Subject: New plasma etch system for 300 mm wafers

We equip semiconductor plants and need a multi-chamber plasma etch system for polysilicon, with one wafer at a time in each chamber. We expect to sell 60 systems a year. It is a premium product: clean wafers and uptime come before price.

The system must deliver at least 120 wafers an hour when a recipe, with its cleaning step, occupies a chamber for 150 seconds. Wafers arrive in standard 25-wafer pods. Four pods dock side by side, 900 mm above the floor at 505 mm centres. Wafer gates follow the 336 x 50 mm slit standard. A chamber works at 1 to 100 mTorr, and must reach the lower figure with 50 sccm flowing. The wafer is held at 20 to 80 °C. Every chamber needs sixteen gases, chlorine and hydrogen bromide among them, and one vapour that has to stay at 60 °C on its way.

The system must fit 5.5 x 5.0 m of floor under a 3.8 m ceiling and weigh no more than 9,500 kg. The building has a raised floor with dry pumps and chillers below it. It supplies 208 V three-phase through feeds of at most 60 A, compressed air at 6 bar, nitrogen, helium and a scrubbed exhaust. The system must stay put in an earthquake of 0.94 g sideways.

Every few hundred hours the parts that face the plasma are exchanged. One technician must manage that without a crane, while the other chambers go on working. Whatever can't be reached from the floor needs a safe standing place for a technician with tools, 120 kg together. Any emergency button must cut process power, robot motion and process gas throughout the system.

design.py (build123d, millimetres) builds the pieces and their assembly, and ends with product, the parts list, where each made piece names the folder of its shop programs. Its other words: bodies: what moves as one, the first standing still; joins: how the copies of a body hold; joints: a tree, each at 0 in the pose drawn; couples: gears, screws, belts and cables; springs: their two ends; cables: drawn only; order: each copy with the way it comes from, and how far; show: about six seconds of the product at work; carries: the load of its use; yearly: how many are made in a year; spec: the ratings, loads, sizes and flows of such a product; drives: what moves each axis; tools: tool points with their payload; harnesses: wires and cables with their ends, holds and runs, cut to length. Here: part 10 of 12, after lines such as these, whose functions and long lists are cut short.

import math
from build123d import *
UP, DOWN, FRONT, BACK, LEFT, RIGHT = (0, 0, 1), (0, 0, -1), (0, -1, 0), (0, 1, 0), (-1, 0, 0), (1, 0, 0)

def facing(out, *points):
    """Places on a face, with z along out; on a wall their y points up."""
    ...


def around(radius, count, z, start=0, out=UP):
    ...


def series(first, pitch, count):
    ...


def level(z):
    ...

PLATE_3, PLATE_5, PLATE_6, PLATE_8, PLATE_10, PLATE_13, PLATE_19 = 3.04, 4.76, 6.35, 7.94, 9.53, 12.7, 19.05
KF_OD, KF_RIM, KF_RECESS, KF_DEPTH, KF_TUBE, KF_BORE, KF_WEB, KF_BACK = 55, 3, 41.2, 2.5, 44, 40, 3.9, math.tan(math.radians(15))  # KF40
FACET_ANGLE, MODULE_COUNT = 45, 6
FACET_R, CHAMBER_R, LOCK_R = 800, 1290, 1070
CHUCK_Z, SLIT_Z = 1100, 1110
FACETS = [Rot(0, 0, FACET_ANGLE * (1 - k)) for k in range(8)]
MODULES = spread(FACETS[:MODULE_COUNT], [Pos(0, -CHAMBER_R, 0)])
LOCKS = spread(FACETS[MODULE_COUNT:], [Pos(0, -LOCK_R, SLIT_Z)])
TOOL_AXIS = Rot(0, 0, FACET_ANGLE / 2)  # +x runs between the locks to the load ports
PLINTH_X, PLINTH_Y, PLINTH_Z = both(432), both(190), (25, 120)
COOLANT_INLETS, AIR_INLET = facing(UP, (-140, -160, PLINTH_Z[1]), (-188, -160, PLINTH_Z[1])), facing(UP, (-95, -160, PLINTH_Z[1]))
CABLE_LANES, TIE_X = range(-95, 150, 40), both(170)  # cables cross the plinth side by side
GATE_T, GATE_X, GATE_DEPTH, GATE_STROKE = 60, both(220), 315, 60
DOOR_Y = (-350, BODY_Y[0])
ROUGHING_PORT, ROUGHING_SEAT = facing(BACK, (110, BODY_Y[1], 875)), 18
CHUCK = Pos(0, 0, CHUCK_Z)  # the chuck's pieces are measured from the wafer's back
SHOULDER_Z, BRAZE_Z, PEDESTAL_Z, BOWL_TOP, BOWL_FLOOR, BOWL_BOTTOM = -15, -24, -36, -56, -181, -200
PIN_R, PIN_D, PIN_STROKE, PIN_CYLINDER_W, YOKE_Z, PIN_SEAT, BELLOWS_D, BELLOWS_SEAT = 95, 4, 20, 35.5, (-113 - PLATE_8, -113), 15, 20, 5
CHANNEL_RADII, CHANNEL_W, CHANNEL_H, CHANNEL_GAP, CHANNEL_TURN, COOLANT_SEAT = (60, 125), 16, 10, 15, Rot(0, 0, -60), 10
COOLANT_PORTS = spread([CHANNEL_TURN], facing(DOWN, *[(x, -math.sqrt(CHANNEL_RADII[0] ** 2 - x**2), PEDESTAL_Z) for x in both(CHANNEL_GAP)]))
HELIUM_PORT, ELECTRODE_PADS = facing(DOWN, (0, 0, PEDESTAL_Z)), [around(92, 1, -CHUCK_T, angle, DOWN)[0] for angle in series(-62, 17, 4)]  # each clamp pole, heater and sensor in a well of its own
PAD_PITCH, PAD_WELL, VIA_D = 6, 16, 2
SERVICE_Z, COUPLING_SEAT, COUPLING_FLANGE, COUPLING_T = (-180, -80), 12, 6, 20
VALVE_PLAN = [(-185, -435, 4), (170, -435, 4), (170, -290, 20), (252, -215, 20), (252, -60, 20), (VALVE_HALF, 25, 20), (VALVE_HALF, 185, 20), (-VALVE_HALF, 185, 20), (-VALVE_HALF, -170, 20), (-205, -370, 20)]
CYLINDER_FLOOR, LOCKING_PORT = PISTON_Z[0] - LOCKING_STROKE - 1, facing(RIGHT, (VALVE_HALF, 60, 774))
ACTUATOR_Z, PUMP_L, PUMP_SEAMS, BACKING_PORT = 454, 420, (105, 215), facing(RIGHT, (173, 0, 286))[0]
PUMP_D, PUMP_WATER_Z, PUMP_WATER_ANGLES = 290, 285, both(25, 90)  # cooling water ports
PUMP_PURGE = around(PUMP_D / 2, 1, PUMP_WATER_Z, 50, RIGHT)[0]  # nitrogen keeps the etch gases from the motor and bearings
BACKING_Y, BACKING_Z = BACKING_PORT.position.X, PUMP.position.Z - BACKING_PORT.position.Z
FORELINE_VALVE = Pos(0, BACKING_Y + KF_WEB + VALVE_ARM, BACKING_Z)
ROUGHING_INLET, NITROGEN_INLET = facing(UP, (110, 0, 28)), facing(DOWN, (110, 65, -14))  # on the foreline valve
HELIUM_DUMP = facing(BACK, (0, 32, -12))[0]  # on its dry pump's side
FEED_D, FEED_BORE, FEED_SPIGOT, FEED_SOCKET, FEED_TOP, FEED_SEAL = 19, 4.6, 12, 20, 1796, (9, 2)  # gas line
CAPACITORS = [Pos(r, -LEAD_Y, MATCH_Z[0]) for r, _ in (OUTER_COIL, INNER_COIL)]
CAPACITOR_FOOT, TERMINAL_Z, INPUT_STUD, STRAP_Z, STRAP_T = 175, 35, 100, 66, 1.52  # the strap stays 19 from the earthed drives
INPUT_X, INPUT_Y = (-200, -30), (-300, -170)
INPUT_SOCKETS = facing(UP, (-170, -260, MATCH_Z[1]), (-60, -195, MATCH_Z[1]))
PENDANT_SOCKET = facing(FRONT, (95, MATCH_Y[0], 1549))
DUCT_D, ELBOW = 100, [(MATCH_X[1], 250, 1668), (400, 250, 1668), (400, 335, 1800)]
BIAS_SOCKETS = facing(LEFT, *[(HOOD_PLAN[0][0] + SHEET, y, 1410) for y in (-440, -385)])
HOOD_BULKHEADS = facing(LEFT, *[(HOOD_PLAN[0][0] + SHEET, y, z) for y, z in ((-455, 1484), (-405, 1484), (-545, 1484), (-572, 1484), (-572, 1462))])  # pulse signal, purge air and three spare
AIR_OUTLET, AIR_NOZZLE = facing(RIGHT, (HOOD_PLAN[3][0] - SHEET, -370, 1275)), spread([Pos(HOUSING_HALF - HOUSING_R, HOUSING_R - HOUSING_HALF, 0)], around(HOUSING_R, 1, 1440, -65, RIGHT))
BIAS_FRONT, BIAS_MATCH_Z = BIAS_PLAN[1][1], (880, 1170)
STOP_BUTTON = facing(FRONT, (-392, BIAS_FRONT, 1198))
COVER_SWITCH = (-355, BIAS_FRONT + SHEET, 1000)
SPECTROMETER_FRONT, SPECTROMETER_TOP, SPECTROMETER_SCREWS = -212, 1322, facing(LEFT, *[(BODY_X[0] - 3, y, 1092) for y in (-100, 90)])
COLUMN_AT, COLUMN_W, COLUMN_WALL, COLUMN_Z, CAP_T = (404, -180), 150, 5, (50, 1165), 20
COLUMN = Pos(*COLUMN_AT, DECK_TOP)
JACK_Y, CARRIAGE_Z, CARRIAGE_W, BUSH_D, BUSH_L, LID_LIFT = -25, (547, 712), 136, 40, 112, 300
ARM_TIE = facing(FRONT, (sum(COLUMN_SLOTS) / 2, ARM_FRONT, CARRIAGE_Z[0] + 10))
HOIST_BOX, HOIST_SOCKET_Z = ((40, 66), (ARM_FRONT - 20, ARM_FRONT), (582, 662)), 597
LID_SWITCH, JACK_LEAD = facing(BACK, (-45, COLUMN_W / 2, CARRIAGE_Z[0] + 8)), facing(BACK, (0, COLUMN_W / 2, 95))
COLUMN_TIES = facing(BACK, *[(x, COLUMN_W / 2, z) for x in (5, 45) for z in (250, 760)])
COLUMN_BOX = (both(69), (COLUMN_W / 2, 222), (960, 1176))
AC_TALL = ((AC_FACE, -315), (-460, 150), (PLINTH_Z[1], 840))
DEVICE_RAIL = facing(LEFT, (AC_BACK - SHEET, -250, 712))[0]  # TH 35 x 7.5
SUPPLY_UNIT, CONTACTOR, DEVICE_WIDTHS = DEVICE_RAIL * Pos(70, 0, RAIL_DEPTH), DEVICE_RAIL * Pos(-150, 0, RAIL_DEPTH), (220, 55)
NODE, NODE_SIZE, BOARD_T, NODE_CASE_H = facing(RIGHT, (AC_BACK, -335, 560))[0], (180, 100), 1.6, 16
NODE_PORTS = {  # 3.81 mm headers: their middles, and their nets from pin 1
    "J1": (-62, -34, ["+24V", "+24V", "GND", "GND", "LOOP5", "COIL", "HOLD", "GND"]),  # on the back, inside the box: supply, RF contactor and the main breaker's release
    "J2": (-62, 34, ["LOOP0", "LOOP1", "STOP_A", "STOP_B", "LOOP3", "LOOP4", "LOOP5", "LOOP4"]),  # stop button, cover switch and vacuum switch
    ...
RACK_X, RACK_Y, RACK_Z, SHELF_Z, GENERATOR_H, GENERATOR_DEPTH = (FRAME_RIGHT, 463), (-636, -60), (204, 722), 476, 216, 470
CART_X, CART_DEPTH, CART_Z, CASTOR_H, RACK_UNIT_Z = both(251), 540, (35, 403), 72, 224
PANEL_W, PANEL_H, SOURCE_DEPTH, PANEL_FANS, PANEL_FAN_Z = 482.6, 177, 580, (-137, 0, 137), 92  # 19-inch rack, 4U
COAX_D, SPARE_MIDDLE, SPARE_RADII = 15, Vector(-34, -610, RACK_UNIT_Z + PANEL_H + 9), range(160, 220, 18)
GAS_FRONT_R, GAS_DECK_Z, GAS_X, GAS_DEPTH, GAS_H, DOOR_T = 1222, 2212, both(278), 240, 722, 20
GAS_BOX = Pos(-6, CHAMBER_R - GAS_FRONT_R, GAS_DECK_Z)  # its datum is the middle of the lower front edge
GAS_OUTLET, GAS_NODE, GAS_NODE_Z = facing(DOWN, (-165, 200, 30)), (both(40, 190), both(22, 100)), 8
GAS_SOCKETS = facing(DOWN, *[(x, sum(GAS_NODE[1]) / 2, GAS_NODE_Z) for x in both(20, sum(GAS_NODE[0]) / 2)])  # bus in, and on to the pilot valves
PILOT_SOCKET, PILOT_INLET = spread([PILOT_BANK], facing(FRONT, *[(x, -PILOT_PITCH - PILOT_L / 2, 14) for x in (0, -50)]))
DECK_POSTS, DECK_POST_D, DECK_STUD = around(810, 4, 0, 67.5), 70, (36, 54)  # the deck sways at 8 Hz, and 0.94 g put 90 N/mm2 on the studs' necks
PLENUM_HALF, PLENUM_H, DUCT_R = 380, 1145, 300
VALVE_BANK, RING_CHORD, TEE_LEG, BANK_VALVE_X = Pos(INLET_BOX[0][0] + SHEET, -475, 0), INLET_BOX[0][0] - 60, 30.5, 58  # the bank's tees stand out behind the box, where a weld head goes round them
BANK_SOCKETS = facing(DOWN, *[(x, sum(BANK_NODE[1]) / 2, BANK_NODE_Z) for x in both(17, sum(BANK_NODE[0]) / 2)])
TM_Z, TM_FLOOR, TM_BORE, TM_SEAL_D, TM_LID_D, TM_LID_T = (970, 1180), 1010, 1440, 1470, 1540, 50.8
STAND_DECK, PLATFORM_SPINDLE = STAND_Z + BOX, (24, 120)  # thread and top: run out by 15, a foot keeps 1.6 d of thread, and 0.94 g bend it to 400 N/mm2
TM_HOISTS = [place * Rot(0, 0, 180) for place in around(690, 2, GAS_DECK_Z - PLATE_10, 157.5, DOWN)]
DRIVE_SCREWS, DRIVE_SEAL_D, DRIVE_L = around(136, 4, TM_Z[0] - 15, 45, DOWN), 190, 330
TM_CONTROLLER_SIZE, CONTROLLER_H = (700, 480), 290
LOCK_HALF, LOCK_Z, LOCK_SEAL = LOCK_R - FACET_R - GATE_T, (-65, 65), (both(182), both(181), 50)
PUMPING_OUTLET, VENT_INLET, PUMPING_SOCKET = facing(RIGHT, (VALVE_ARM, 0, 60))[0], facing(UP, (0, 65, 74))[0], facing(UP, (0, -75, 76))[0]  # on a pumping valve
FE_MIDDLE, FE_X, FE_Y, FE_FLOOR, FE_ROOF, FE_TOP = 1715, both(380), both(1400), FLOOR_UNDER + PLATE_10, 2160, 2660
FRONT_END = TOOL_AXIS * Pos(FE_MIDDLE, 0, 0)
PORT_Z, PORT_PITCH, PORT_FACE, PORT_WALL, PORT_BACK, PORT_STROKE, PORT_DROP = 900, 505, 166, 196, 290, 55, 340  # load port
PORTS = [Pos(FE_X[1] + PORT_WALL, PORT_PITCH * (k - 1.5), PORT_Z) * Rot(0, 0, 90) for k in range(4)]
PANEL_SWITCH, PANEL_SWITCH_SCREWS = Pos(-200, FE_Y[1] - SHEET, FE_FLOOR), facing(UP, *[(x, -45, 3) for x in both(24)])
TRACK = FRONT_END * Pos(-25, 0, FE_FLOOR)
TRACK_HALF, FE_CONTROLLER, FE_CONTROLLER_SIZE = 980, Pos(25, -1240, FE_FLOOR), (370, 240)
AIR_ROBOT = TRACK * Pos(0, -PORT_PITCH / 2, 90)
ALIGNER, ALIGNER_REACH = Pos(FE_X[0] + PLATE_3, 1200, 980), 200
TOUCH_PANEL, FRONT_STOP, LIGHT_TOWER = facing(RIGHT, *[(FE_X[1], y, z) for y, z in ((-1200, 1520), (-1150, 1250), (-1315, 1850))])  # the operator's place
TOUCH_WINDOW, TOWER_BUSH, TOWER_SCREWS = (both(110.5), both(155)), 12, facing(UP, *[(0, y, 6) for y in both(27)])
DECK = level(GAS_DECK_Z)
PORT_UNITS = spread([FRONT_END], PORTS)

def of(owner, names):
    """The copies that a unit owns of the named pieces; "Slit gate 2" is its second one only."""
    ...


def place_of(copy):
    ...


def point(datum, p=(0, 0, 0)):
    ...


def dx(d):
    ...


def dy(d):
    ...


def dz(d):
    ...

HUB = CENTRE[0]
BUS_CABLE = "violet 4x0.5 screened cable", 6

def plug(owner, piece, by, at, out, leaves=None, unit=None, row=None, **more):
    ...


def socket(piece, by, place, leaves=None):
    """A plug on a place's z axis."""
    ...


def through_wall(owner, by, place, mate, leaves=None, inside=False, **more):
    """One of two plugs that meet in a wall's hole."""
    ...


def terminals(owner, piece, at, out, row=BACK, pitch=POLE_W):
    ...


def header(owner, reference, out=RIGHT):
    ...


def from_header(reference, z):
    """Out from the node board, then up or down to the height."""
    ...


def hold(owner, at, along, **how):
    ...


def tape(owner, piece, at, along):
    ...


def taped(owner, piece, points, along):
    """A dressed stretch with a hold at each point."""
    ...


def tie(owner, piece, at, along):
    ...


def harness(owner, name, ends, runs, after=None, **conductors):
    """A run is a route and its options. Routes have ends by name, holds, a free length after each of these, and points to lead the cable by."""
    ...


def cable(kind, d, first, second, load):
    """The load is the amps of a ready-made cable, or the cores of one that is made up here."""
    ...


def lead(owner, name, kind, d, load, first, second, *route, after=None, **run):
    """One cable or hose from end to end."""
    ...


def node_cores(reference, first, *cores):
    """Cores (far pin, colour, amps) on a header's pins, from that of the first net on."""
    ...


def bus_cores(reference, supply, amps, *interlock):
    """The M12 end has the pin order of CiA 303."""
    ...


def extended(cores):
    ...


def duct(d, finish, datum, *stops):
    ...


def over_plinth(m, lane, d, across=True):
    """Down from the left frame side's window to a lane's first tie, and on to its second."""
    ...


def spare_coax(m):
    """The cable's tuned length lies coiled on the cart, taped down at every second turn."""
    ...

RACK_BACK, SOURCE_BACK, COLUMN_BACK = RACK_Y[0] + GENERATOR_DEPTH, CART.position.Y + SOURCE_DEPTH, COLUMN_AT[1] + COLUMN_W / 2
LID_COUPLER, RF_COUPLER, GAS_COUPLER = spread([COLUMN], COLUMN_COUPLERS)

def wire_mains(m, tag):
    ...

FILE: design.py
def wire_controls(m, tag):
    wired, dressed, (_, y, z) = of(m, "Breaker row 2")[0], {"dressed": True}, (NODE * Pos(*NODE_PORTS["J1"][:2])).position
    x, built = -380, of(m, "Bias generator")[0]
    split = hold(m, (x + 20, y, z), LEFT)
    harness(m, "Node supply" + tag, {"node": header(m, "J1", LEFT), "supply": terminals(m, "Control supply", (x, y, DEVICE_RAIL.position.Z - 62), DOWN, pitch=7.5),
                                     "coil": terminals(m, "RF contactor", (-355, CONTACTOR.position.Y, DEVICE_RAIL.position.Z - 62.5), DOWN, pitch=10),
                                     "release": terminals(m, "Main breaker", (-345, -628, 350), BACK, UP, 6)},
            [(["node", 0, split], {**dressed, "cover": "sleeve"}), ([split, 0, (x, y, z), "supply"], dressed),
             ([split, 0, (x, y, z), (x, y + 60, z), (-355, y + 160, 600), (-355, CONTACTOR.position.Y, 600), "coil"], {**dressed, "cover": "twisted"}),
             ([split, 0, (x, y, z), (x, y, z - 50), (-330, y - 20, 415), (-330, -585, 415), (-330, -585, 350), (-345, -600, 350), "release"], {**dressed, "cover": "twisted"})], wired,
            wires=[*([net, f"node.{k}", f"supply.{k}", f"1.5 mm2 {colour}", 7] for k, net, colour in ((1, "+24V", "red"), (2, "+24V", "red"), (3, "GND", "blue"), (4, "GND", "blue"))),
                   ["LOOP5", "node.5", "coil.1", "0.75 mm2 orange", 0.2], ["COIL", "node.6", "coil.2", "0.75 mm2 white", 0.2],
                   ["HOLD", "node.7", "release.1", "0.75 mm2 orange", 0.1], ["GND", "node.8", "release.2", "0.75 mm2 blue", 0.1]])
    pair = lambda first: node_cores("J2", first, (1, "brown", 0.25), (2, "blue", 0.25))
    lower, upper = hold(m, (-311.5, y, 815), UP), hold(m, (-350, -570, 950), UP)
    harness(m, "Stop lead" + tag, {"node": header(m, "J2"), "stop": socket("Stop button", "M12 4", STOP_BUTTON[0] * level(-45), DOWN),
                                   "cover": terminals(m, "Bias match", Vector(COVER_SWITCH) + dy(36), BACK, UP, 6), "gauge": ("Pressure gauge", "M8 3", (-412, -216, 1020), FRONT)},
            [(["node", 0, *from_header("J2", 680), (-311, y, 750), tape(m, "Breaker box", (-311, y, 785), UP), 0, lower], dressed),
             ([lower, 0, (-311.5, y, 852), (-350, -570, 852), tape(m, "Bias match", (-350, -570, 900), UP), 0, upper], dressed),
             ([upper, 0, (-350, -570, 1030), (-392, -595, 1090), "stop"], dressed), ([upper, 0, (-350, -570, COVER_SWITCH[2]), "cover"], dressed),
             ([lower, 0, (-311.5, y, 852), (-412, -300, 852), (-412, -300, 1020), "gauge"], dressed)], wired,
            cables=[cable("yellow 4x0.5 cable", 5.7, "node", "stop", node_cores("J2", "LOOP0", (1, "brown", 0.25), (2, "white", 0.25), (3, "blue", 0.1), (4, "black", 0.1))),
                    cable("yellow 2x0.34 cable", 4, "node", "cover", pair("LOOP3")), cable("yellow 2x0.34 cable", 4, "node", "gauge", pair("LOOP5"))])
    lead(m, "Bias bus" + tag, *BUS_CABLE, bus_cores("J3", "V_BIAS", 2.9), header(m, "J3"), ("Bias match", "M12 5", (-280, -365, BIAS_MATCH_Z[0]), DOWN), 0, *from_header("J3", 680), (-280, -365, 780), **dressed)
    lead(m, "Helium bus" + tag, "yellow 4x0.5 screened cable", 6, bus_cores("J4", "V_GAUGES", 2.3), header(m, "J4"), ("Helium controller", "M12 5", (-335, -75, 890), FRONT),
         0, *from_header("J4", 680), (-311.5, -314, 760), tape(m, "Breaker box", (-311.5, -314, 800), UP), 0, (-311.5, -314, 890), (-335, -200, 890), after=built, **dressed)
    lead(m, "Gauge bus" + tag, "orange bus cable", 6, 1, ("Helium controller", "M12 5", (-400, -75, 885), FRONT), ("Pressure gauge", "M12 5", (-400, -175, 979), DOWN), 0, (-400, -175, 885), **dressed)
    lead(m, "Spectrometer bus" + tag, "violet bus cable", 6, 0.8, ("Helium controller", "M12 5", (-330, 80, 990), BACK), ("Spectrometer", "M12 5", (-330, 110, 1140), BACK), 0, (-330, 200, 990), (-330, 200, 1140), **dressed)
    lane = CABLE_LANES[6]
    uplink = tie(m, "Plinth", (TIE_X[0], lane, PLINTH_Z[1] + 4), RIGHT)
    harness(m, "Uplink" + tag, {"a": header(m, "J5"), "b": plug(m, "Transfer controller", "M12 8", (0, CHAMBER_R - 165, STAND_DECK + CONTROLLER_H), UP, unit=HUB, after="@module" + tag)},
            [(["a", 0, *from_header("J5", 670), (-311.5, -205, 670), tape(m, "Breaker box", (-311.5, -80, 670), BACK), 0, tape(m, "Breaker box", (-311.5, 20, 670), BACK),
               0, (-311.5, 60, 670), (-230, 110, 670), (-230, lane, 400), (-230, lane, 124), uplink], dressed), ([uplink, 1330, (-100, 300, 125), (-130, 700, 130), (-60, 900, 480), "b"], {})], built,
            cables=[cable("violet 6x0.25 screened cable", 6, "a", "b", node_cores("J5", "STOP_A", *[(k, colour, 0.1) for k, colour in enumerate(("brown", "yellow", "black", "white", "blue", "pink"), 1)]))])
    lane = CABLE_LANES[0]
    lead(m, "Valve bus" + tag, *BUS_CABLE, bus_cores("J6", "V_VALVES", 2.9), header(m, "J6"), ("Valve actuator", "M12 5", (232, -110, ACTUATOR_Z), DOWN),
         0, *from_header("J6", 430), (-311.5, -270, 400), tape(m, "Breaker box", (-311.5, -220, 400), BACK), 0, (-311.5, lane, 400), (-305, lane, 270), *over_plinth(m, 0, 6), 0, (232, lane, 124), (232, -110, 300), after=built, **dressed)
    lead(m, "Foreline bus" + tag, "violet bus cable", 6, 0.8, ("Valve actuator", "M12 5", (225, -95, 500), BACK), ("Foreline valve", "M12 5", (FORELINE_VALVE * Pos(135, 0, 0)).position, RIGHT),
         0, (225, FORELINE_VALVE.position.Y, 500), (225, FORELINE_VALVE.position.Y, BACKING_Z), **dressed)
    lead(m, "Turbo bus" + tag, "violet bus cable", 6, 0.1, ("Foreline valve", "M12 5", (FORELINE_VALVE * Pos(-32, 0, 0)).position, LEFT), socket("Turbo pump", "M12 5", around(PUMP_D / 2, 1, BACKING_Z, 135, RIGHT)[0]),
         0, (-170, FORELINE_VALVE.position.Y, BACKING_Z), (-170, 170, BACKING_Z), **dressed)

    # Set points, readings and the interlock go from generator to generator
    control = lambda unit, x, z: (unit + " generator", "M12 5", (x, SOURCE_BACK if unit == "Source" else RACK_BACK, z), BACK)
    lead(m, "Source bus" + tag, "black 4x0.5 screened cable", 6, bus_cores("J8", "LOOP5", 0.03), header(m, "J8"), ("Source generator", "M12 5", (-120, -336, RACK_UNIT_Z + PANEL_H), UP), 0, (-120, -336, z), **dressed)
    lead(m, "Low frequency bus" + tag, "violet bus cable", 6, 0.1, control("Source", 135, 335), control("Low frequency", 345, 335), 0, (135, -165, 335), (250, -40, 335), (345, -40, 335), **dressed)
    lead(m, "Bias generator bus" + tag, "violet bus cable", 6, 0.1, control("Low frequency", 342, 408), control("Bias", 342, 510), 0, (342, -48, 408), (342, -48, 510), after=built, **dressed)

    # One trunk climbs the column to the lid actuator, the lid switch and two couplers
    lane, x, y, sleeved = CABLE_LANES[5], (COLUMN * COLUMN_TIES[0]).position.X, COLUMN_BACK + 8, {"cover": "braid"}
    jack, switch = (COLUMN * JACK_LEAD[0]).position, (COLUMN * LID_SWITCH[0] * level(35)).position
    foot, middle, head = hold(m, (x, -25, 810), UP), hold(m, (x, y, 1170), UP), hold(m, (x, y, 1620), UP)
    lid, gas = bus_cores("J7", "V_LID", 1.8, (1, "brown", 0.25), (6, "yellow", 0.25)), bus_cores("J7", "V_GAS", 3.75, (1, "brown", 0.02))
    lower, upper = (tie(m, "Column", (x, y, (COLUMN * place).position.Z), UP) for place in COLUMN_TIES[:2])
    harness(m, "Column trunk" + tag, {"node": header(m, "J7"), "jack": ("Lift actuator", "lead", (jack.X, COLUMN_AT[1] + JACK_Y + 24, jack.Z), BACK), "switch": ("Lid switch", "lead", switch, BACK),
                                      "lid": through_wall(m, "M23 6", LID_COUPLER, f"Lid supply{tag}.a", inside=True), "gas": through_wall(m, "M12 5", GAS_COUPLER, f"Gas bus{tag}.a", inside=True)},
            [(["node", 795, (-255, -280, 490), (-290, -185, 455), (-292, 40, 420), (-292, lane, 300), *over_plinth(m, 5, 15), 820, (300, lane, 215), (390, 60, 500), foot], sleeved),
             ([foot, 262, "jack"], {}), ([foot, 265, lower, 117, middle], sleeved), ([middle, 0, (x, y, 1200), (switch.X, -35, 1290), (switch.X, -35, switch.Z), "switch"], dressed),
             ([middle, 393, upper, 57, head], sleeved), ([head, 310, "lid"], {}), ([head, 355, "gas"], {})], built,
            cables=[cable("black 2x1.5 cable", 6.8, "node", "jack", node_cores("J7", "LIFT_A", (1, "brown", 5), (2, "blue", 5))),
                    cable("yellow 2x0.34 cable", 4, "node", "switch", node_cores("J7", "LOOP1", (1, "brown", 0.2), (2, "blue", 0.2))),
                    cable("violet 6x0.34 screened cable", 6.2, "node", "lid", lid), cable("violet 5x0.5 screened cable", 6.2, "node", "gas", gas)])
    lead(m, "Gas bus" + tag, "black 5x0.5 screened cable", 6.2, extended(gas), through_wall(m, "M12 5", GAS_COUPLER, f"Column trunk{tag}.gas"), socket("Gas panel", "M12 5", GAS_BOX * GAS_SOCKETS[0]),
         400, (370, 50, 2100), (260, 130, 2095), after=of(m, "Gas panel")[0])
    lead(m, "Pilot bus" + tag, "black bus cable", 5, 0.25, socket("Gas panel", "M12 4", GAS_BOX * GAS_SOCKETS[1]), socket("Pilot valve bank", "M12 4", GAS_BOX * PILOT_SOCKET), 195, after=of(m, "Pilot valve bank")[0])
    lead(m, "Lid supply" + tag, "6x0.5 screened robot cable", 8, extended(lid), through_wall(m, "M23 6", LID_COUPLER, f"Column trunk{tag}.lid", (-0.8, -0.6, 0)), socket("Match input", "M23 6", INPUT_SOCKETS[0], RIGHT),
         725, (250, -210, 1985), (90, -255, 1850), cover="grey conduit 23")
    lead(m, "Pendant line" + tag, "signal cable", 10, 0.1, ("Hoist buttons", "M23", (COLUMN * Pos(sum(HOIST_BOX[0]) / 2, HOIST_BOX[1][0], HOIST_SOCKET_Z)).position, FRONT), through_wall(m, "M23 8", PENDANT_SOCKET[0], f"Pendant link{tag}.b", RIGHT, body="lid" + tag),
         565, (462, -445, 1388), (385, -480, 1455), (290, -410, 1550), after="@cart" + tag, cover="grey conduit 23")
    lead(m, "Endpoint data" + tag, "blue Cat6", 6, 0, ("Spectrometer", "RJ45", (-400, -60, SPECTROMETER_TOP), UP), ("Bias match", "RJ45", (-385, DOOR_Y[0], 925), BACK),
         0, (-405, -62, 1410), *[(-465, y, z) for y, z in ((-105, 1410), (-110, 1315), (-85, 1170), (45, 955), (95, 800), (85, 690), (20, 625), (-100, 630), (-215, 755), (-258, 860), (-265, 925))], (-385, -270, 925), **dressed)
    lead(m, "Pulse sync" + tag, "red coax", 4, 0, socket("Bias match", "SMA", HOOD_BULKHEADS[0]), ("Spectrometer", "SMA", (-395, SPECTROMETER_FRONT, 1300), FRONT), 350, (-455, -440, 1440), (-450, -320, 1350))

    # In the source match, and under the bias cover
    fitted = of(m, "Match fan")[0]
    controller = lambda by, y, z: ("Match input", by, (INPUT_X[1], y, z), RIGHT)
    for k, (capacitor, y, z) in enumerate(zip(CAPACITORS, (-230, -200), (1710, 1690)), 1):
        x, back, top = (capacitor * Pos(0, CAPACITOR_FOOT, 70)).position
        lead(m, f"Tuning drive {k}" + tag, "grey screened stepper cable", 5, 0.7, controller(f"Micro-Fit 2x{k + 1}", y, z), (f"Tuning capacitor {k}", "Micro-Fit 2x2", (x, back, top), UP),
             0, (x, y, z), (x, back, z), after=fitted, **dressed)
    x, y, z = PENDANT_SOCKET[0].position
    lead(m, "Pendant link" + tag, "grey signal cable", 5, 0.1, controller("Micro-Fit 2x4", -230, z), through_wall(m, "M23 8", PENDANT_SOCKET[0], f"Pendant line{tag}.b", inside=True, body="lid" + tag), 0, (x, -230, z), after=fitted, **dressed)
    fan = lambda name, piece, at, out, end, *route, after: lead(m, name + tag, "black fan cable", 3, 0.2, (piece, "lead", at, out), end, *route, after=after)
    fan("Match fan lead", "Match fan", (80, -320, 1630), LEFT, controller("Micro-Fit 2", -285, 1630), 115, after=fitted)
    fitted = of(m, "Bias match")[0]
    fan("Front fan lead", "Hood fan 1", (-217, -585, 1380), RIGHT, ("Bias match", "Micro-Fit 2", (-255, -520, 1440), FRONT), 120, after=fitted)
    fan("Side fan lead", "Hood fan 2", (262, -420, 1456), UP, ("Bias match", "Micro-Fit 2", (170, -370, 1290), UP), 235, after=fitted)
    fan("Bias fan lead", "Bias fan", (288, -420, 1025), UP, ("Bias match", "Micro-Fit 2", (200, -420, 1080), RIGHT), 160, after=fitted)


def wire_rf(m, tag):
    x, y = (COLUMN * COLUMN_TIES[2]).position.X, COLUMN_BACK + COAX_D / 2 + 0.5
    lower, upper = (tie(m, "Column", (x, y, (COLUMN * place).position.Z), UP) for place in COLUMN_TIES[2:])
    lead(m, "Source RF" + tag, "black coax", COAX_D, 0, ("Source generator", "BNC", (185, SOURCE_BACK, 290), BACK), through_wall(m, "BNC", RF_COUPLER, f"Source RF link{tag}.a", inside=True),
         1150, (200, -60, 290), (320, -10, 295), (x, -10, 420), (x, -40, 820), lower, 510, upper, 415)
    lead(m, "Source RF link" + tag, "black flexible coax", 11, 0, through_wall(m, "BNC", RF_COUPLER, f"Source RF{tag}.b", LEFT), socket("Match input", "BNC", INPUT_SOCKETS[1], RIGHT),
         645, (250, -60, 1965), (110, -130, 1840))
    lead(m, "Low frequency RF" + tag, "black coax", COAX_D, 0, ("Low frequency generator", "BNC", (390, RACK_BACK, 380), BACK), socket("Bias match", "BNC", BIAS_SOCKETS[0], DOWN),
         945, (385, -60, 380), (290, 10, 380), (190, -70, 385), (170, -230, 420), (122, -340, 470), *spare_coax(m),
         1900, (110, -810, 430), (-100, -890, 400), (-290, -860, 350), (-440, -760, 430), (-465, -650, 560), (-465, -555, 725), (-465, -500, 930), (-462, -470, 1170), (-450, -445, 1310))
    lead(m, "Bias RF" + tag, "black coax", 10, 0, ("Bias generator", "BNC", (345, RACK_BACK, 600), BACK), socket("Bias match", "BNC", BIAS_SOCKETS[1], DOWN),
         400, (345, -30, 640), (345, -30, 725), tape(m, "Rack frame", (345, -200, RACK_Z[1] + 5.5), FRONT), 515, (330, -400, 760), tape(m, "Bias match", (100, -500, BIAS_MATCH_Z[0] - 5.5), LEFT),
         385, tape(m, "Bias match", (-250, -610, BIAS_MATCH_Z[0] - 5.5), LEFT), 845, (-420, -610, 835), (-470, -560, 920), (-460, -430, 1200), after=of(m, "Bias generator")[0])


def plumb(m, tag):
    underside = lambda x, y=-460: ("Bias match", "fitting", (x, y, BIAS_MATCH_Z[0]), DOWN)
    from_floor = lambda place: (None, "open", (place.position.X, place.position.Y, 0), UP)
    bulkhead = lambda x, z, by="fitting": ("Coupling plate", by, (x, DOOR_Y[0] + COUPLING_T, CHUCK_Z + z), BACK)
    inside = of(m, "Pin cylinder")[0]
    for name, colour, inlet, port, z, length in zip(("supply", "return"), ("red", "black"), COOLANT_INLETS, COOLANT_PORTS, (-158, -118), (420, 360)):
        x = inlet.position.X
        lead(m, f"Coolant {name}" + tag, colour + " rubber hose", 28, 0, from_floor(inlet), underside(x - 55), 1005, inlet.position, (x, -200, 440), (x - 55, -400, 620))
        x, y, _ = port.position
        lead(m, f"Chuck {name}" + tag, "white PFA hose", 12, 0, socket("Cooling base", "fitting", CHUCK * port * level(-COOLANT_SEAT)), bulkhead(x, z), length, (x, y - 70, CHUCK_Z + z), after=inside)
    lead(m, "Helium supply" + tag, "white PFA hose", 6, 0, (None, "open", (-395, 210, 0), UP), ("Helium controller", "fitting", (-380, 80, 910), BACK),
         320, tape(m, "Breaker box", (-380, AC_TALL[1][1] + 3.5, 300), UP), 450, tape(m, "Breaker box", (-380, AC_TALL[1][1] + 3.5, 750), UP), 215, (-380, 158, 860))
    lead(m, "Helium line" + tag, "white PFA hose", 6, 0, ("Helium controller", "fitting", (-350, -75, 950), FRONT), ("Bias match", "fitting", (-350, DOOR_Y[0], 950), BACK), 278)
    lead(m, "Helium dump" + tag, "grey stainless corrugated hose", 6, 0, ("Helium controller", "fitting", (-340, 80, 910), BACK), socket("Foreline valve", "fitting", FORELINE_VALVE * HELIUM_DUMP),
         215, (-340, 158, 860), tape(m, "Breaker box", (-340, AC_TALL[1][1] + 3.5, 750), DOWN), 640, (-280, 260, 500), (-100, 370, 385),
         after=of(m, "Bias generator")[0])  # the wafer's back is pumped out before the chuck lets go
    lead(m, "Chuck helium" + tag, "white PFA hose", 4, 0, socket("Cooling base", "fitting", CHUCK * HELIUM_PORT[0]), bulkhead(-24, -92),
         100, (-8, -28, 1042), tape(m, "Cooling base", (-22, -78, CHUCK_Z + PEDESTAL_Z - 2.5), FRONT), 315, (-24, -110, 1030), (-24, -150, 1005), after=inside)
    for pad, (name, u, z, wire, amps, *nets) in zip(ELECTRODE_PADS, (("Clamp plus", 20, -92, "AWG22 red silicone 5000 V", 0.01, "CLAMP+"), ("Clamp minus", 44, -92, "AWG22 black silicone 5000 V", 0.01, "CLAMP-"),
                                                                     ("Chuck heater", 62, -112, "AWG20 brown PTFE 600 V", 4.8, "HEAT_A", "HEAT_B"), ("Chuck sensor", 62, -150, "AWG24 white PTFE", 0.01, "PT100_A", "PT100_B"))):
        x, y, _ = pad.position
        harness(m, f"{name} lead" + tag, {"a": plug(m, *socket("Chuck plate", "solder", CHUCK * pad), row=tuple(pad.x_axis.direction), pitch=PAD_PITCH), "b": plug(m, *bulkhead(u, z, "solder"), row=UP, pitch=PAD_PITCH)},
                [(["a", 0, (x, y, CHUCK_Z + z), (u, y - 60, CHUCK_Z + z), "b"], {"dressed": True, "cover": "sleeve"})], inside, wires=[[net, f"a.{k}", f"b.{k}", wire, amps] for k, net in enumerate(nets, 1)])
    lead(m, "Module air" + tag, "blue PU hose", 8, 0, from_floor(AIR_INLET[0]), underside(-140, -470), 1010, AIR_INLET[0].position, (-95, -200, 440), (-140, -420, 620))
    lead(m, "Locking ring air" + tag, "blue PU hose", 4, 0, underside(150, -380), socket("Valve cover", "fitting", LOCKING_PORT[0]),
         390, (175, -345, 775), (250, -240, 745), tape(m, "Valve body", (VALVE_PLAN[3][0] + 2.5, -120, 740), BACK), 240, (285, 10, 760), after=of(m, "Valve screw")[0])
    for name, port, x, z, length in (("up", 8, 0, -172, 138), ("down", 49, -12, -150, 150)):
        lead(m, f"Pins {name} air" + tag, "blue PU hose", 4, 0, ("Pin cylinder", "fitting", (0, -PIN_CYLINDER_W / 2, CHUCK_Z + BOWL_FLOOR + port), FRONT), bulkhead(x, z),
             length, tape(m, "Chuck bowl", (x, -150, CHUCK_Z - 177.5), FRONT), 232, (x + 15, -245, CHUCK_Z - 175), after=inside)
    z = BOWL_FLOOR + 22
    harness(m, "Pin switches" + tag, {"a": ("Pin cylinder", "lead", (12, -PIN_CYLINDER_W / 2, CHUCK_Z + z), FRONT), "b": plug(m, *bulkhead(28, z, "solder"), row=RIGHT, pitch=PAD_PITCH)},
            [(["a", 0, *[(x, y, CHUCK_Z + z) for x, y in ((12, -50), (85, -50), (85, -80), (28, -120))], "b"], {"dressed": True, "cover": "sleeve"})], inside,
            wires=[[net, f"a.{k}", f"b.{k}", f"AWG24 {colour} PTFE", 0.02] for k, (net, colour) in enumerate((("V_BIAS", "brown"), ("PINS_UP", "black"), ("PINS_DOWN", "white")), 1)])
    lead(m, "Window air" + tag, "white PU hose", 8, 0, socket("Coil housing", "fitting", AIR_NOZZLE[0]), socket("Bias match", "fitting", AIR_OUTLET[0]),
         280, (290, -302, 1440), (400, -295, 1435), tie(m, "Lift arm", (COLUMN * ARM_TIE[0] * level(4.5)).position, DOWN), 640, (440, -290, 1200), (440, -360, 1125), (440, -435, 1210), (390, -400, 1315))
    lead(m, "Window purge" + tag, "white PU hose", 4, 0, socket("Bias match", "fitting", HOOD_BULKHEADS[1]), ("Spectrometer", "fitting", (-395, SPECTROMETER_FRONT, 1270), FRONT), 350, (-440, -370, 1450), (-435, -300, 1300))
    x, y = COLUMN_AT[0] + 66, COLUMN_BACK + 3.5
    on_box = lambda z: tape(m, "Column box", (x - 10, COLUMN_AT[1] + COLUMN_BOX[1][1] + 3.5, z), UP)
    lead(m, "Pilot air" + tag, "white PU hose", 6, 0, (None, "open", (x + 10, 20, 0), UP), socket("Pilot valve bank", "fitting", GAS_BOX * PILOT_INLET), 915, (x + 12, -20, 600), tape(m, "Column", (x, y, 900), UP),
         301, tape(m, "Column", (x, y, 1200), UP), 301, tape(m, "Column", (x, y, 1500), UP), 345, (x, 20, 1690), on_box(1790), 161, on_box(1950), 405, after=of(m, "Pilot valve bank")[0])

    # Cooling water comes up through the floor; the two bias generators lie in series
    water = lambda name, colour, *rest: lead(m, name + tag, colour + " rubber hose", 12, 0, *rest)
    floor, coupling = lambda x, y: (None, "open", (x, y, 0), UP), lambda unit, x, z: (unit + " generator", "fitting", (x, SOURCE_BACK if unit == "Source" else RACK_BACK, z), BACK)
    water("Rack water supply", "red", floor(400, 215), coupling("Low frequency", 440, 285), 575, (420, 120, 230))
    water("Rack water link", "black", coupling("Low frequency", 440, 335), coupling("Bias", 440, 570), 410, (470, -35, 450))
    water("Rack water return", "red", coupling("Bias", 420, 650), floor(430, 215), 915, (415, 0, 640), (430, 190, 400))
    for name, colour, x in (("supply", "red", 20), ("return", "black", 70)):
        water(f"Source water {name}", colour, floor(x, PLINTH_Y[0] - 12), coupling("Source", x, 260), 305)
    for name, colour, angle in zip(("supply", "return"), ("red", "black"), PUMP_WATER_ANGLES):
        port = around(PUMP_D / 2, 1, PUMP_WATER_Z, angle, RIGHT)[0]
        x, y, _ = (port * level(115)).position
        water(f"Pump water {name}", colour, floor(x, y), socket("Turbo pump", "fitting", port), 335)
    lead(m, "Pump purge" + tag, "white PFA hose", 6, 0, from_floor(PUMP_PURGE * level(140)), socket("Turbo pump", "fitting", PUMP_PURGE), 360)
    lead(m, "Process gas" + tag, "grey stainless corrugated hose", 10, 0, socket("Gas panel", "fitting", GAS_BOX * GAS_OUTLET[0]), ("Gas line", "fitting", (0, 0, FEED_TOP), UP),
         605, after=of(m, "Gas panel")[0])
    (x, y, _), seat = ROUGHING_PORT[0].position, level(-ROUGHING_SEAT)
    lead(m, "Roughing line" + tag, "grey stainless corrugated hose", 25, 0, socket("Chamber body", "fitting", ROUGHING_PORT[0] * seat), socket("Foreline valve", "fitting", FORELINE_VALVE * ROUGHING_INLET[0] * seat),
         610, (x + 20, y + 100, 790), (x, y + 30, 600))
    vent = FORELINE_VALVE * NITROGEN_INLET[0]
    lead(m, "Chamber vent" + tag, "white PFA hose", 6, 0, from_floor(vent), socket("Foreline valve", "fitting", vent), round(vent.position.Z))
    duct(DUCT_D, "aluminium", m, ("lid" + tag, ELBOW[2], Vector(ELBOW[2]) - Vector(ELBOW[1])), ("frame", (240, 450, 1935), (-0.8, 0.5, 0.2)), ("frame", (50, 800, 1960), (-0.35, 0.9, 0.25)), ("frame", (0, CHAMBER_R - DUCT_R, GAS_DECK_Z), UP))


for n, m in enumerate(MODULES, 1):
    for fit_out in (wire_mains, wire_controls, wire_rf, plumb):
        fit_out(m, f" {n}")

# Each slit valve has a twin hose from its pilot valve, and a cable from its switches: the robot reaches out only through a gate that reports open
GATE_FOOT, CONTROLLER_TOP = SLIT_Z - GATE_DEPTH, STAND_DECK + CONTROLLER_H
for n, (facet, unit) in enumerate(zip(FACETS, MODULES + LOCKS), 1):
    lead(facet, f"Gate air {n}", "blue twin PU hose", 8, 0, ("Transfer controller", "fitting", (80, -200, CONTROLLER_TOP), UP, None, HUB),
         ("Slit valve 1", "fitting", (80, -FACET_R - GATE_T / 2, GATE_FOOT), DOWN, None, unit), 820, (80, -500, 600))
    lead(facet, f"Gate switches {n}", "black sensor cable", 5, 0.02, ("Transfer controller", "M12 4", (-55, -215, CONTROLLER_TOP), UP, None, HUB),
         ("Slit valve 1", "M12 4", (-80, -FACET_R - GATE_T / 2, GATE_FOOT), DOWN, None, unit), 760, (-80, -500, 600))
    if n > MODULE_COUNT:
        lead(facet, f"Outer gate air {n}", "blue twin PU hose", 8, 0, ("Transfer controller", "fitting", (-20, -220, CONTROLLER_TOP), UP, None, HUB),
             ("Slit valve 2", "fitting", (-80, -LOCK_R - LOCK_HALF - GATE_T / 2, GATE_FOOT), DOWN, None, unit), 1295, (-90, -600, 560), (-80, -1100, 620))
        lead(facet, f"Outer gate switches {n}", "black sensor cable", 5, 0.02, ("Transfer controller", "M12 4", (40, -225, CONTROLLER_TOP), UP, None, HUB),
             ("Slit valve 2", "M12 4", (80, -LOCK_R - LOCK_HALF - GATE_T / 2, GATE_FOOT), DOWN, None, unit), 1230, (100, -600, 540), (80, -1100, 620))
lead(HUB, "Vacuum robot supply", "orange servo cable", 10, 3, ("Transfer controller", "M23", (-90, 0, CONTROLLER_TOP), UP, RIGHT), ("Robot drive", "M23", (90, 0, TM_Z[0] - DRIVE_L), DOWN, LEFT), 250)


def up_post(post, side, d, top):
    """From the transfer controller round a corner of the chamber, and up the deck post that stands there; the post's frame has x outward."""
    frame, rod = Rot(0, 0, 67.5 + 90 * post), (DECK_POST_D + d) / 2 + 0.5
    x, y, _ = Vector(DECK_POSTS[post].position.length, 0) + Vector(rod, 0).rotate(Axis.Z, side)
    holds = [hold(frame, (x, y, z), UP, by="tape", on=f"Deck post-{post + 1}") for z in (1330, 1650, top)]
    return [1285, *[point(frame, p) for p in ((620, y, 420), (880, y, 900), (880, y, 1190))], holds[0], 321, holds[1], top - 1649, holds[2]]


CONTROLLER_SIDE = TM_CONTROLLER_SIZE[0] / 2

for n, (post, s) in enumerate(((1, -1), (3, 1)), 1):
    lead(HUB, f"Hoist supply {n}", "black motor and sensor cable", 7, 5, ("Transfer controller", "M12 power", (s * CONTROLLER_SIDE, -s * 145, 330), dx(s)),
         socket(f"Hoist actuator {n}", "lead", TM_HOISTS[n - 1] * facing(BACK, (-20, 24, 35))[0]), *up_post(post, 0, 7, 1970), 315, point(TM_HOISTS[n - 1], (-110, 75, 90)))
for name, kind, by, amps, place, side in zip(("Inlet pilot air", "Inlet signals"), ("blue PU hose", "yellow signal cable"), ("fitting", "M12 5"), (0, 0.2), BANK_SOCKETS, (-35, 35)):
    lead(HUB, name, kind, 6, amps, ("Transfer controller", by, (CONTROLLER_SIDE, side - 145, 330), RIGHT), socket("Inlet valve bank", by, TOOL_AXIS * DECK * VALVE_BANK * place), *up_post(3, side, 6, 1880), 550)

# The transfer chamber and each lock have a foreline and a nitrogen line from under the raised floor
for n, (unit, frame, x, y, *route) in enumerate(((HUB, TOOL_AXIS, 150, 60, 450), *((lock, facet, 30, -170, 1140, (110, -600, 760)) for lock, facet in zip(LOCKS, FACETS[MODULE_COUNT:]))), 1):
    valve = frame.inverse() * place_of(f"Pumping valve-{n}")
    end = lambda by, place: (*socket("Pumping valve", by, valve * place), unit)
    outlet, vent = (valve * PUMPING_OUTLET).position, (valve * VENT_INLET).position
    lead(frame, f"Pumping line {n}", "grey stainless corrugated hose", KF_TUBE, 0, end("fitting", PUMPING_OUTLET), (None, "open", (outlet.X + 330, outlet.Y, 0), UP), round(outlet.Z) + 150)
    lead(frame, f"Vent line {n}", "white PFA hose", 6, 0, end("fitting", VENT_INLET), (None, "open", (outlet.X + 330, vent.Y, 0), UP), round(vent.Z) + 160, (outlet.X + 300, vent.Y, 520))
    lead(frame, f"Pumping bus {n}", "violet bus cable", 6, 1, ("Transfer controller", "M12 5", (x, y, CONTROLLER_TOP), UP, None, HUB), end("M12 5", PUMPING_SOCKET), *route)

# The front end's cables lie on its floor; the track carries the robot's cable in a chain of its own
FE_SOCKETS, FE_WIRED, BACK_LANE = FE_CONTROLLER.position.Y + FE_CONTROLLER_SIZE[1] / 2, "Panel switch-1", FE_X[0] + PLATE_3 + 3.5
for n, port in enumerate(PORT_UNITS, 1):
    x, y = 220 - 22 * n, PORTS[n - 1].position.Y
    lead(FRONT_END, f"Port supply {n}", "grey 24 V and signal cable", 6, 2, ("Front end controller", "M12 8", (x, FE_SOCKETS, 135), BACK), ("Load port", "M12 8", (FE_X[1] + PORT_WALL - PORT_BACK, y, 300), LEFT, DOWN, port),
         0, (x, y - 90, 125), (250, y, 190), after=FE_WIRED, dressed=True)
    lead(FRONT_END, f"Port air {n}", "blue PU hose", 6, 0, ("Front end controller", "fitting", (x, FE_SOCKETS, 175), BACK), ("Load port", "fitting", (FE_X[1] + PORT_WALL - PORT_BACK + 20, y - 60, 220), FRONT, None, port),
         520 * n - 180, after=FE_WIRED)
lead(FRONT_END, "Track supply", "orange servo cable", 10, 6, ("Front end controller", "M23", (-120, FE_SOCKETS, 370), BACK, DOWN), ("Track", "M23", (20, -TRACK_HALF, 150), FRONT, UP, TRACK), 265, after=FE_WIRED)
lead(AIR_ROBOT, "Air robot supply", "orange servo cable", 10, 3, ("Track carriage", "M23", (-105, 110, -30), LEFT, UP, TRACK), ("Air robot base", "M23", (-104, 0, 220), LEFT, DOWN, TRACK), 265, after="Air robot base-1")
lead(FRONT_END, "Aligner supply", "grey 24 V and signal cable", 6, 1.3, ("Front end controller", "M12 8", (FE_CONTROLLER.position.X - FE_CONTROLLER_SIZE[0] / 2, -1200, 135), LEFT), ("Aligner", "M12 8", (-340, 1200, ALIGNER.position.Z), DOWN),
     0, (-340, -1200, 125), *taped(FRONT_END, "Front end floor", [(-340, y, FE_FLOOR + 3.5) for y in series(-1000, 290, 8)], BACK), (-340, 1200, FE_FLOOR + 3.5), (-340, 1200, 170), (BACK_LANE, 1200, 240),
     *taped(FRONT_END, "Back wall", [(BACK_LANE, 1200, z) for z in series(290, 200, 3)], UP), (BACK_LANE, 1200, 740), (-340, 1200, 820), after=FE_WIRED, dressed=True)
lead(FRONT_END, "Panel switch lead", "yellow signal cable", 5, 0.1, ("Front end controller", "M12 4", (FE_CONTROLLER.position.X - FE_CONTROLLER_SIZE[0] / 2, -1280, 135), LEFT),
     ("Panel switch", "lead", (PANEL_SWITCH * Pos(0, -80, 15)).position, FRONT), 0, (-360, -1280, 125), *taped(FRONT_END, "Front end floor", [(-360, y, FE_FLOOR + 3) for y in series(-1100, 290, 9)], BACK),
     (-360, 1265, FE_FLOOR + 3), (PANEL_SWITCH.position.X, 1265, FE_FLOOR + 15), after=FE_WIRED, dressed=True)

# The operator's screen, stop button and light tower are wired down the port wall
WALL_LANE, SCREEN_SOCKET = FE_X[1] - PLATE_3 - 3.5, (TOUCH_PANEL * Pos(-30, TOUCH_WINDOW[1][0], -35)).position
for name, kind, by, amps, fitted, end, start in (
        ("Screen lead", "grey 24 V and data cable", "M12 8", 0.8, "Touch panel", ("Touch panel", "M12 8", SCREEN_SOCKET, DOWN), SCREEN_SOCKET + dz(-80)),
        ("Front stop lead", "yellow signal cable", "M12 4", 0.1, "Stop button nut", terminals(FRONT_END, "Stop button", (FRONT_STOP * level(-45)).position, LEFT, pitch=5), (FRONT_STOP * level(-130)).position),
        ("Tower lead", "grey signal cable", "M12 5", 0.2, "Light tower", socket("Light tower", "lead", LIGHT_TOWER * facing(DOWN, dz(-10))[0]), (LIGHT_TOWER * level(-70)).position)):
    holds = taped(FRONT_END, "Port wall", [(WALL_LANE, start.Y, z) for z in range(round(start.Z) - 280, 590, -185)], DOWN)
    lead(FRONT_END, name, kind, 6, amps, end, ("Front end controller", by, (170, start.Y, FE_FLOOR + CONTROLLER_H), UP),
         0, start, start + dz(-90), (WALL_LANE, start.Y, start.Z - 220), *holds, (WALL_LANE, start.Y, 550), (170, start.Y, 550), after=of(FRONT_END, fitted)[0], dressed=True)
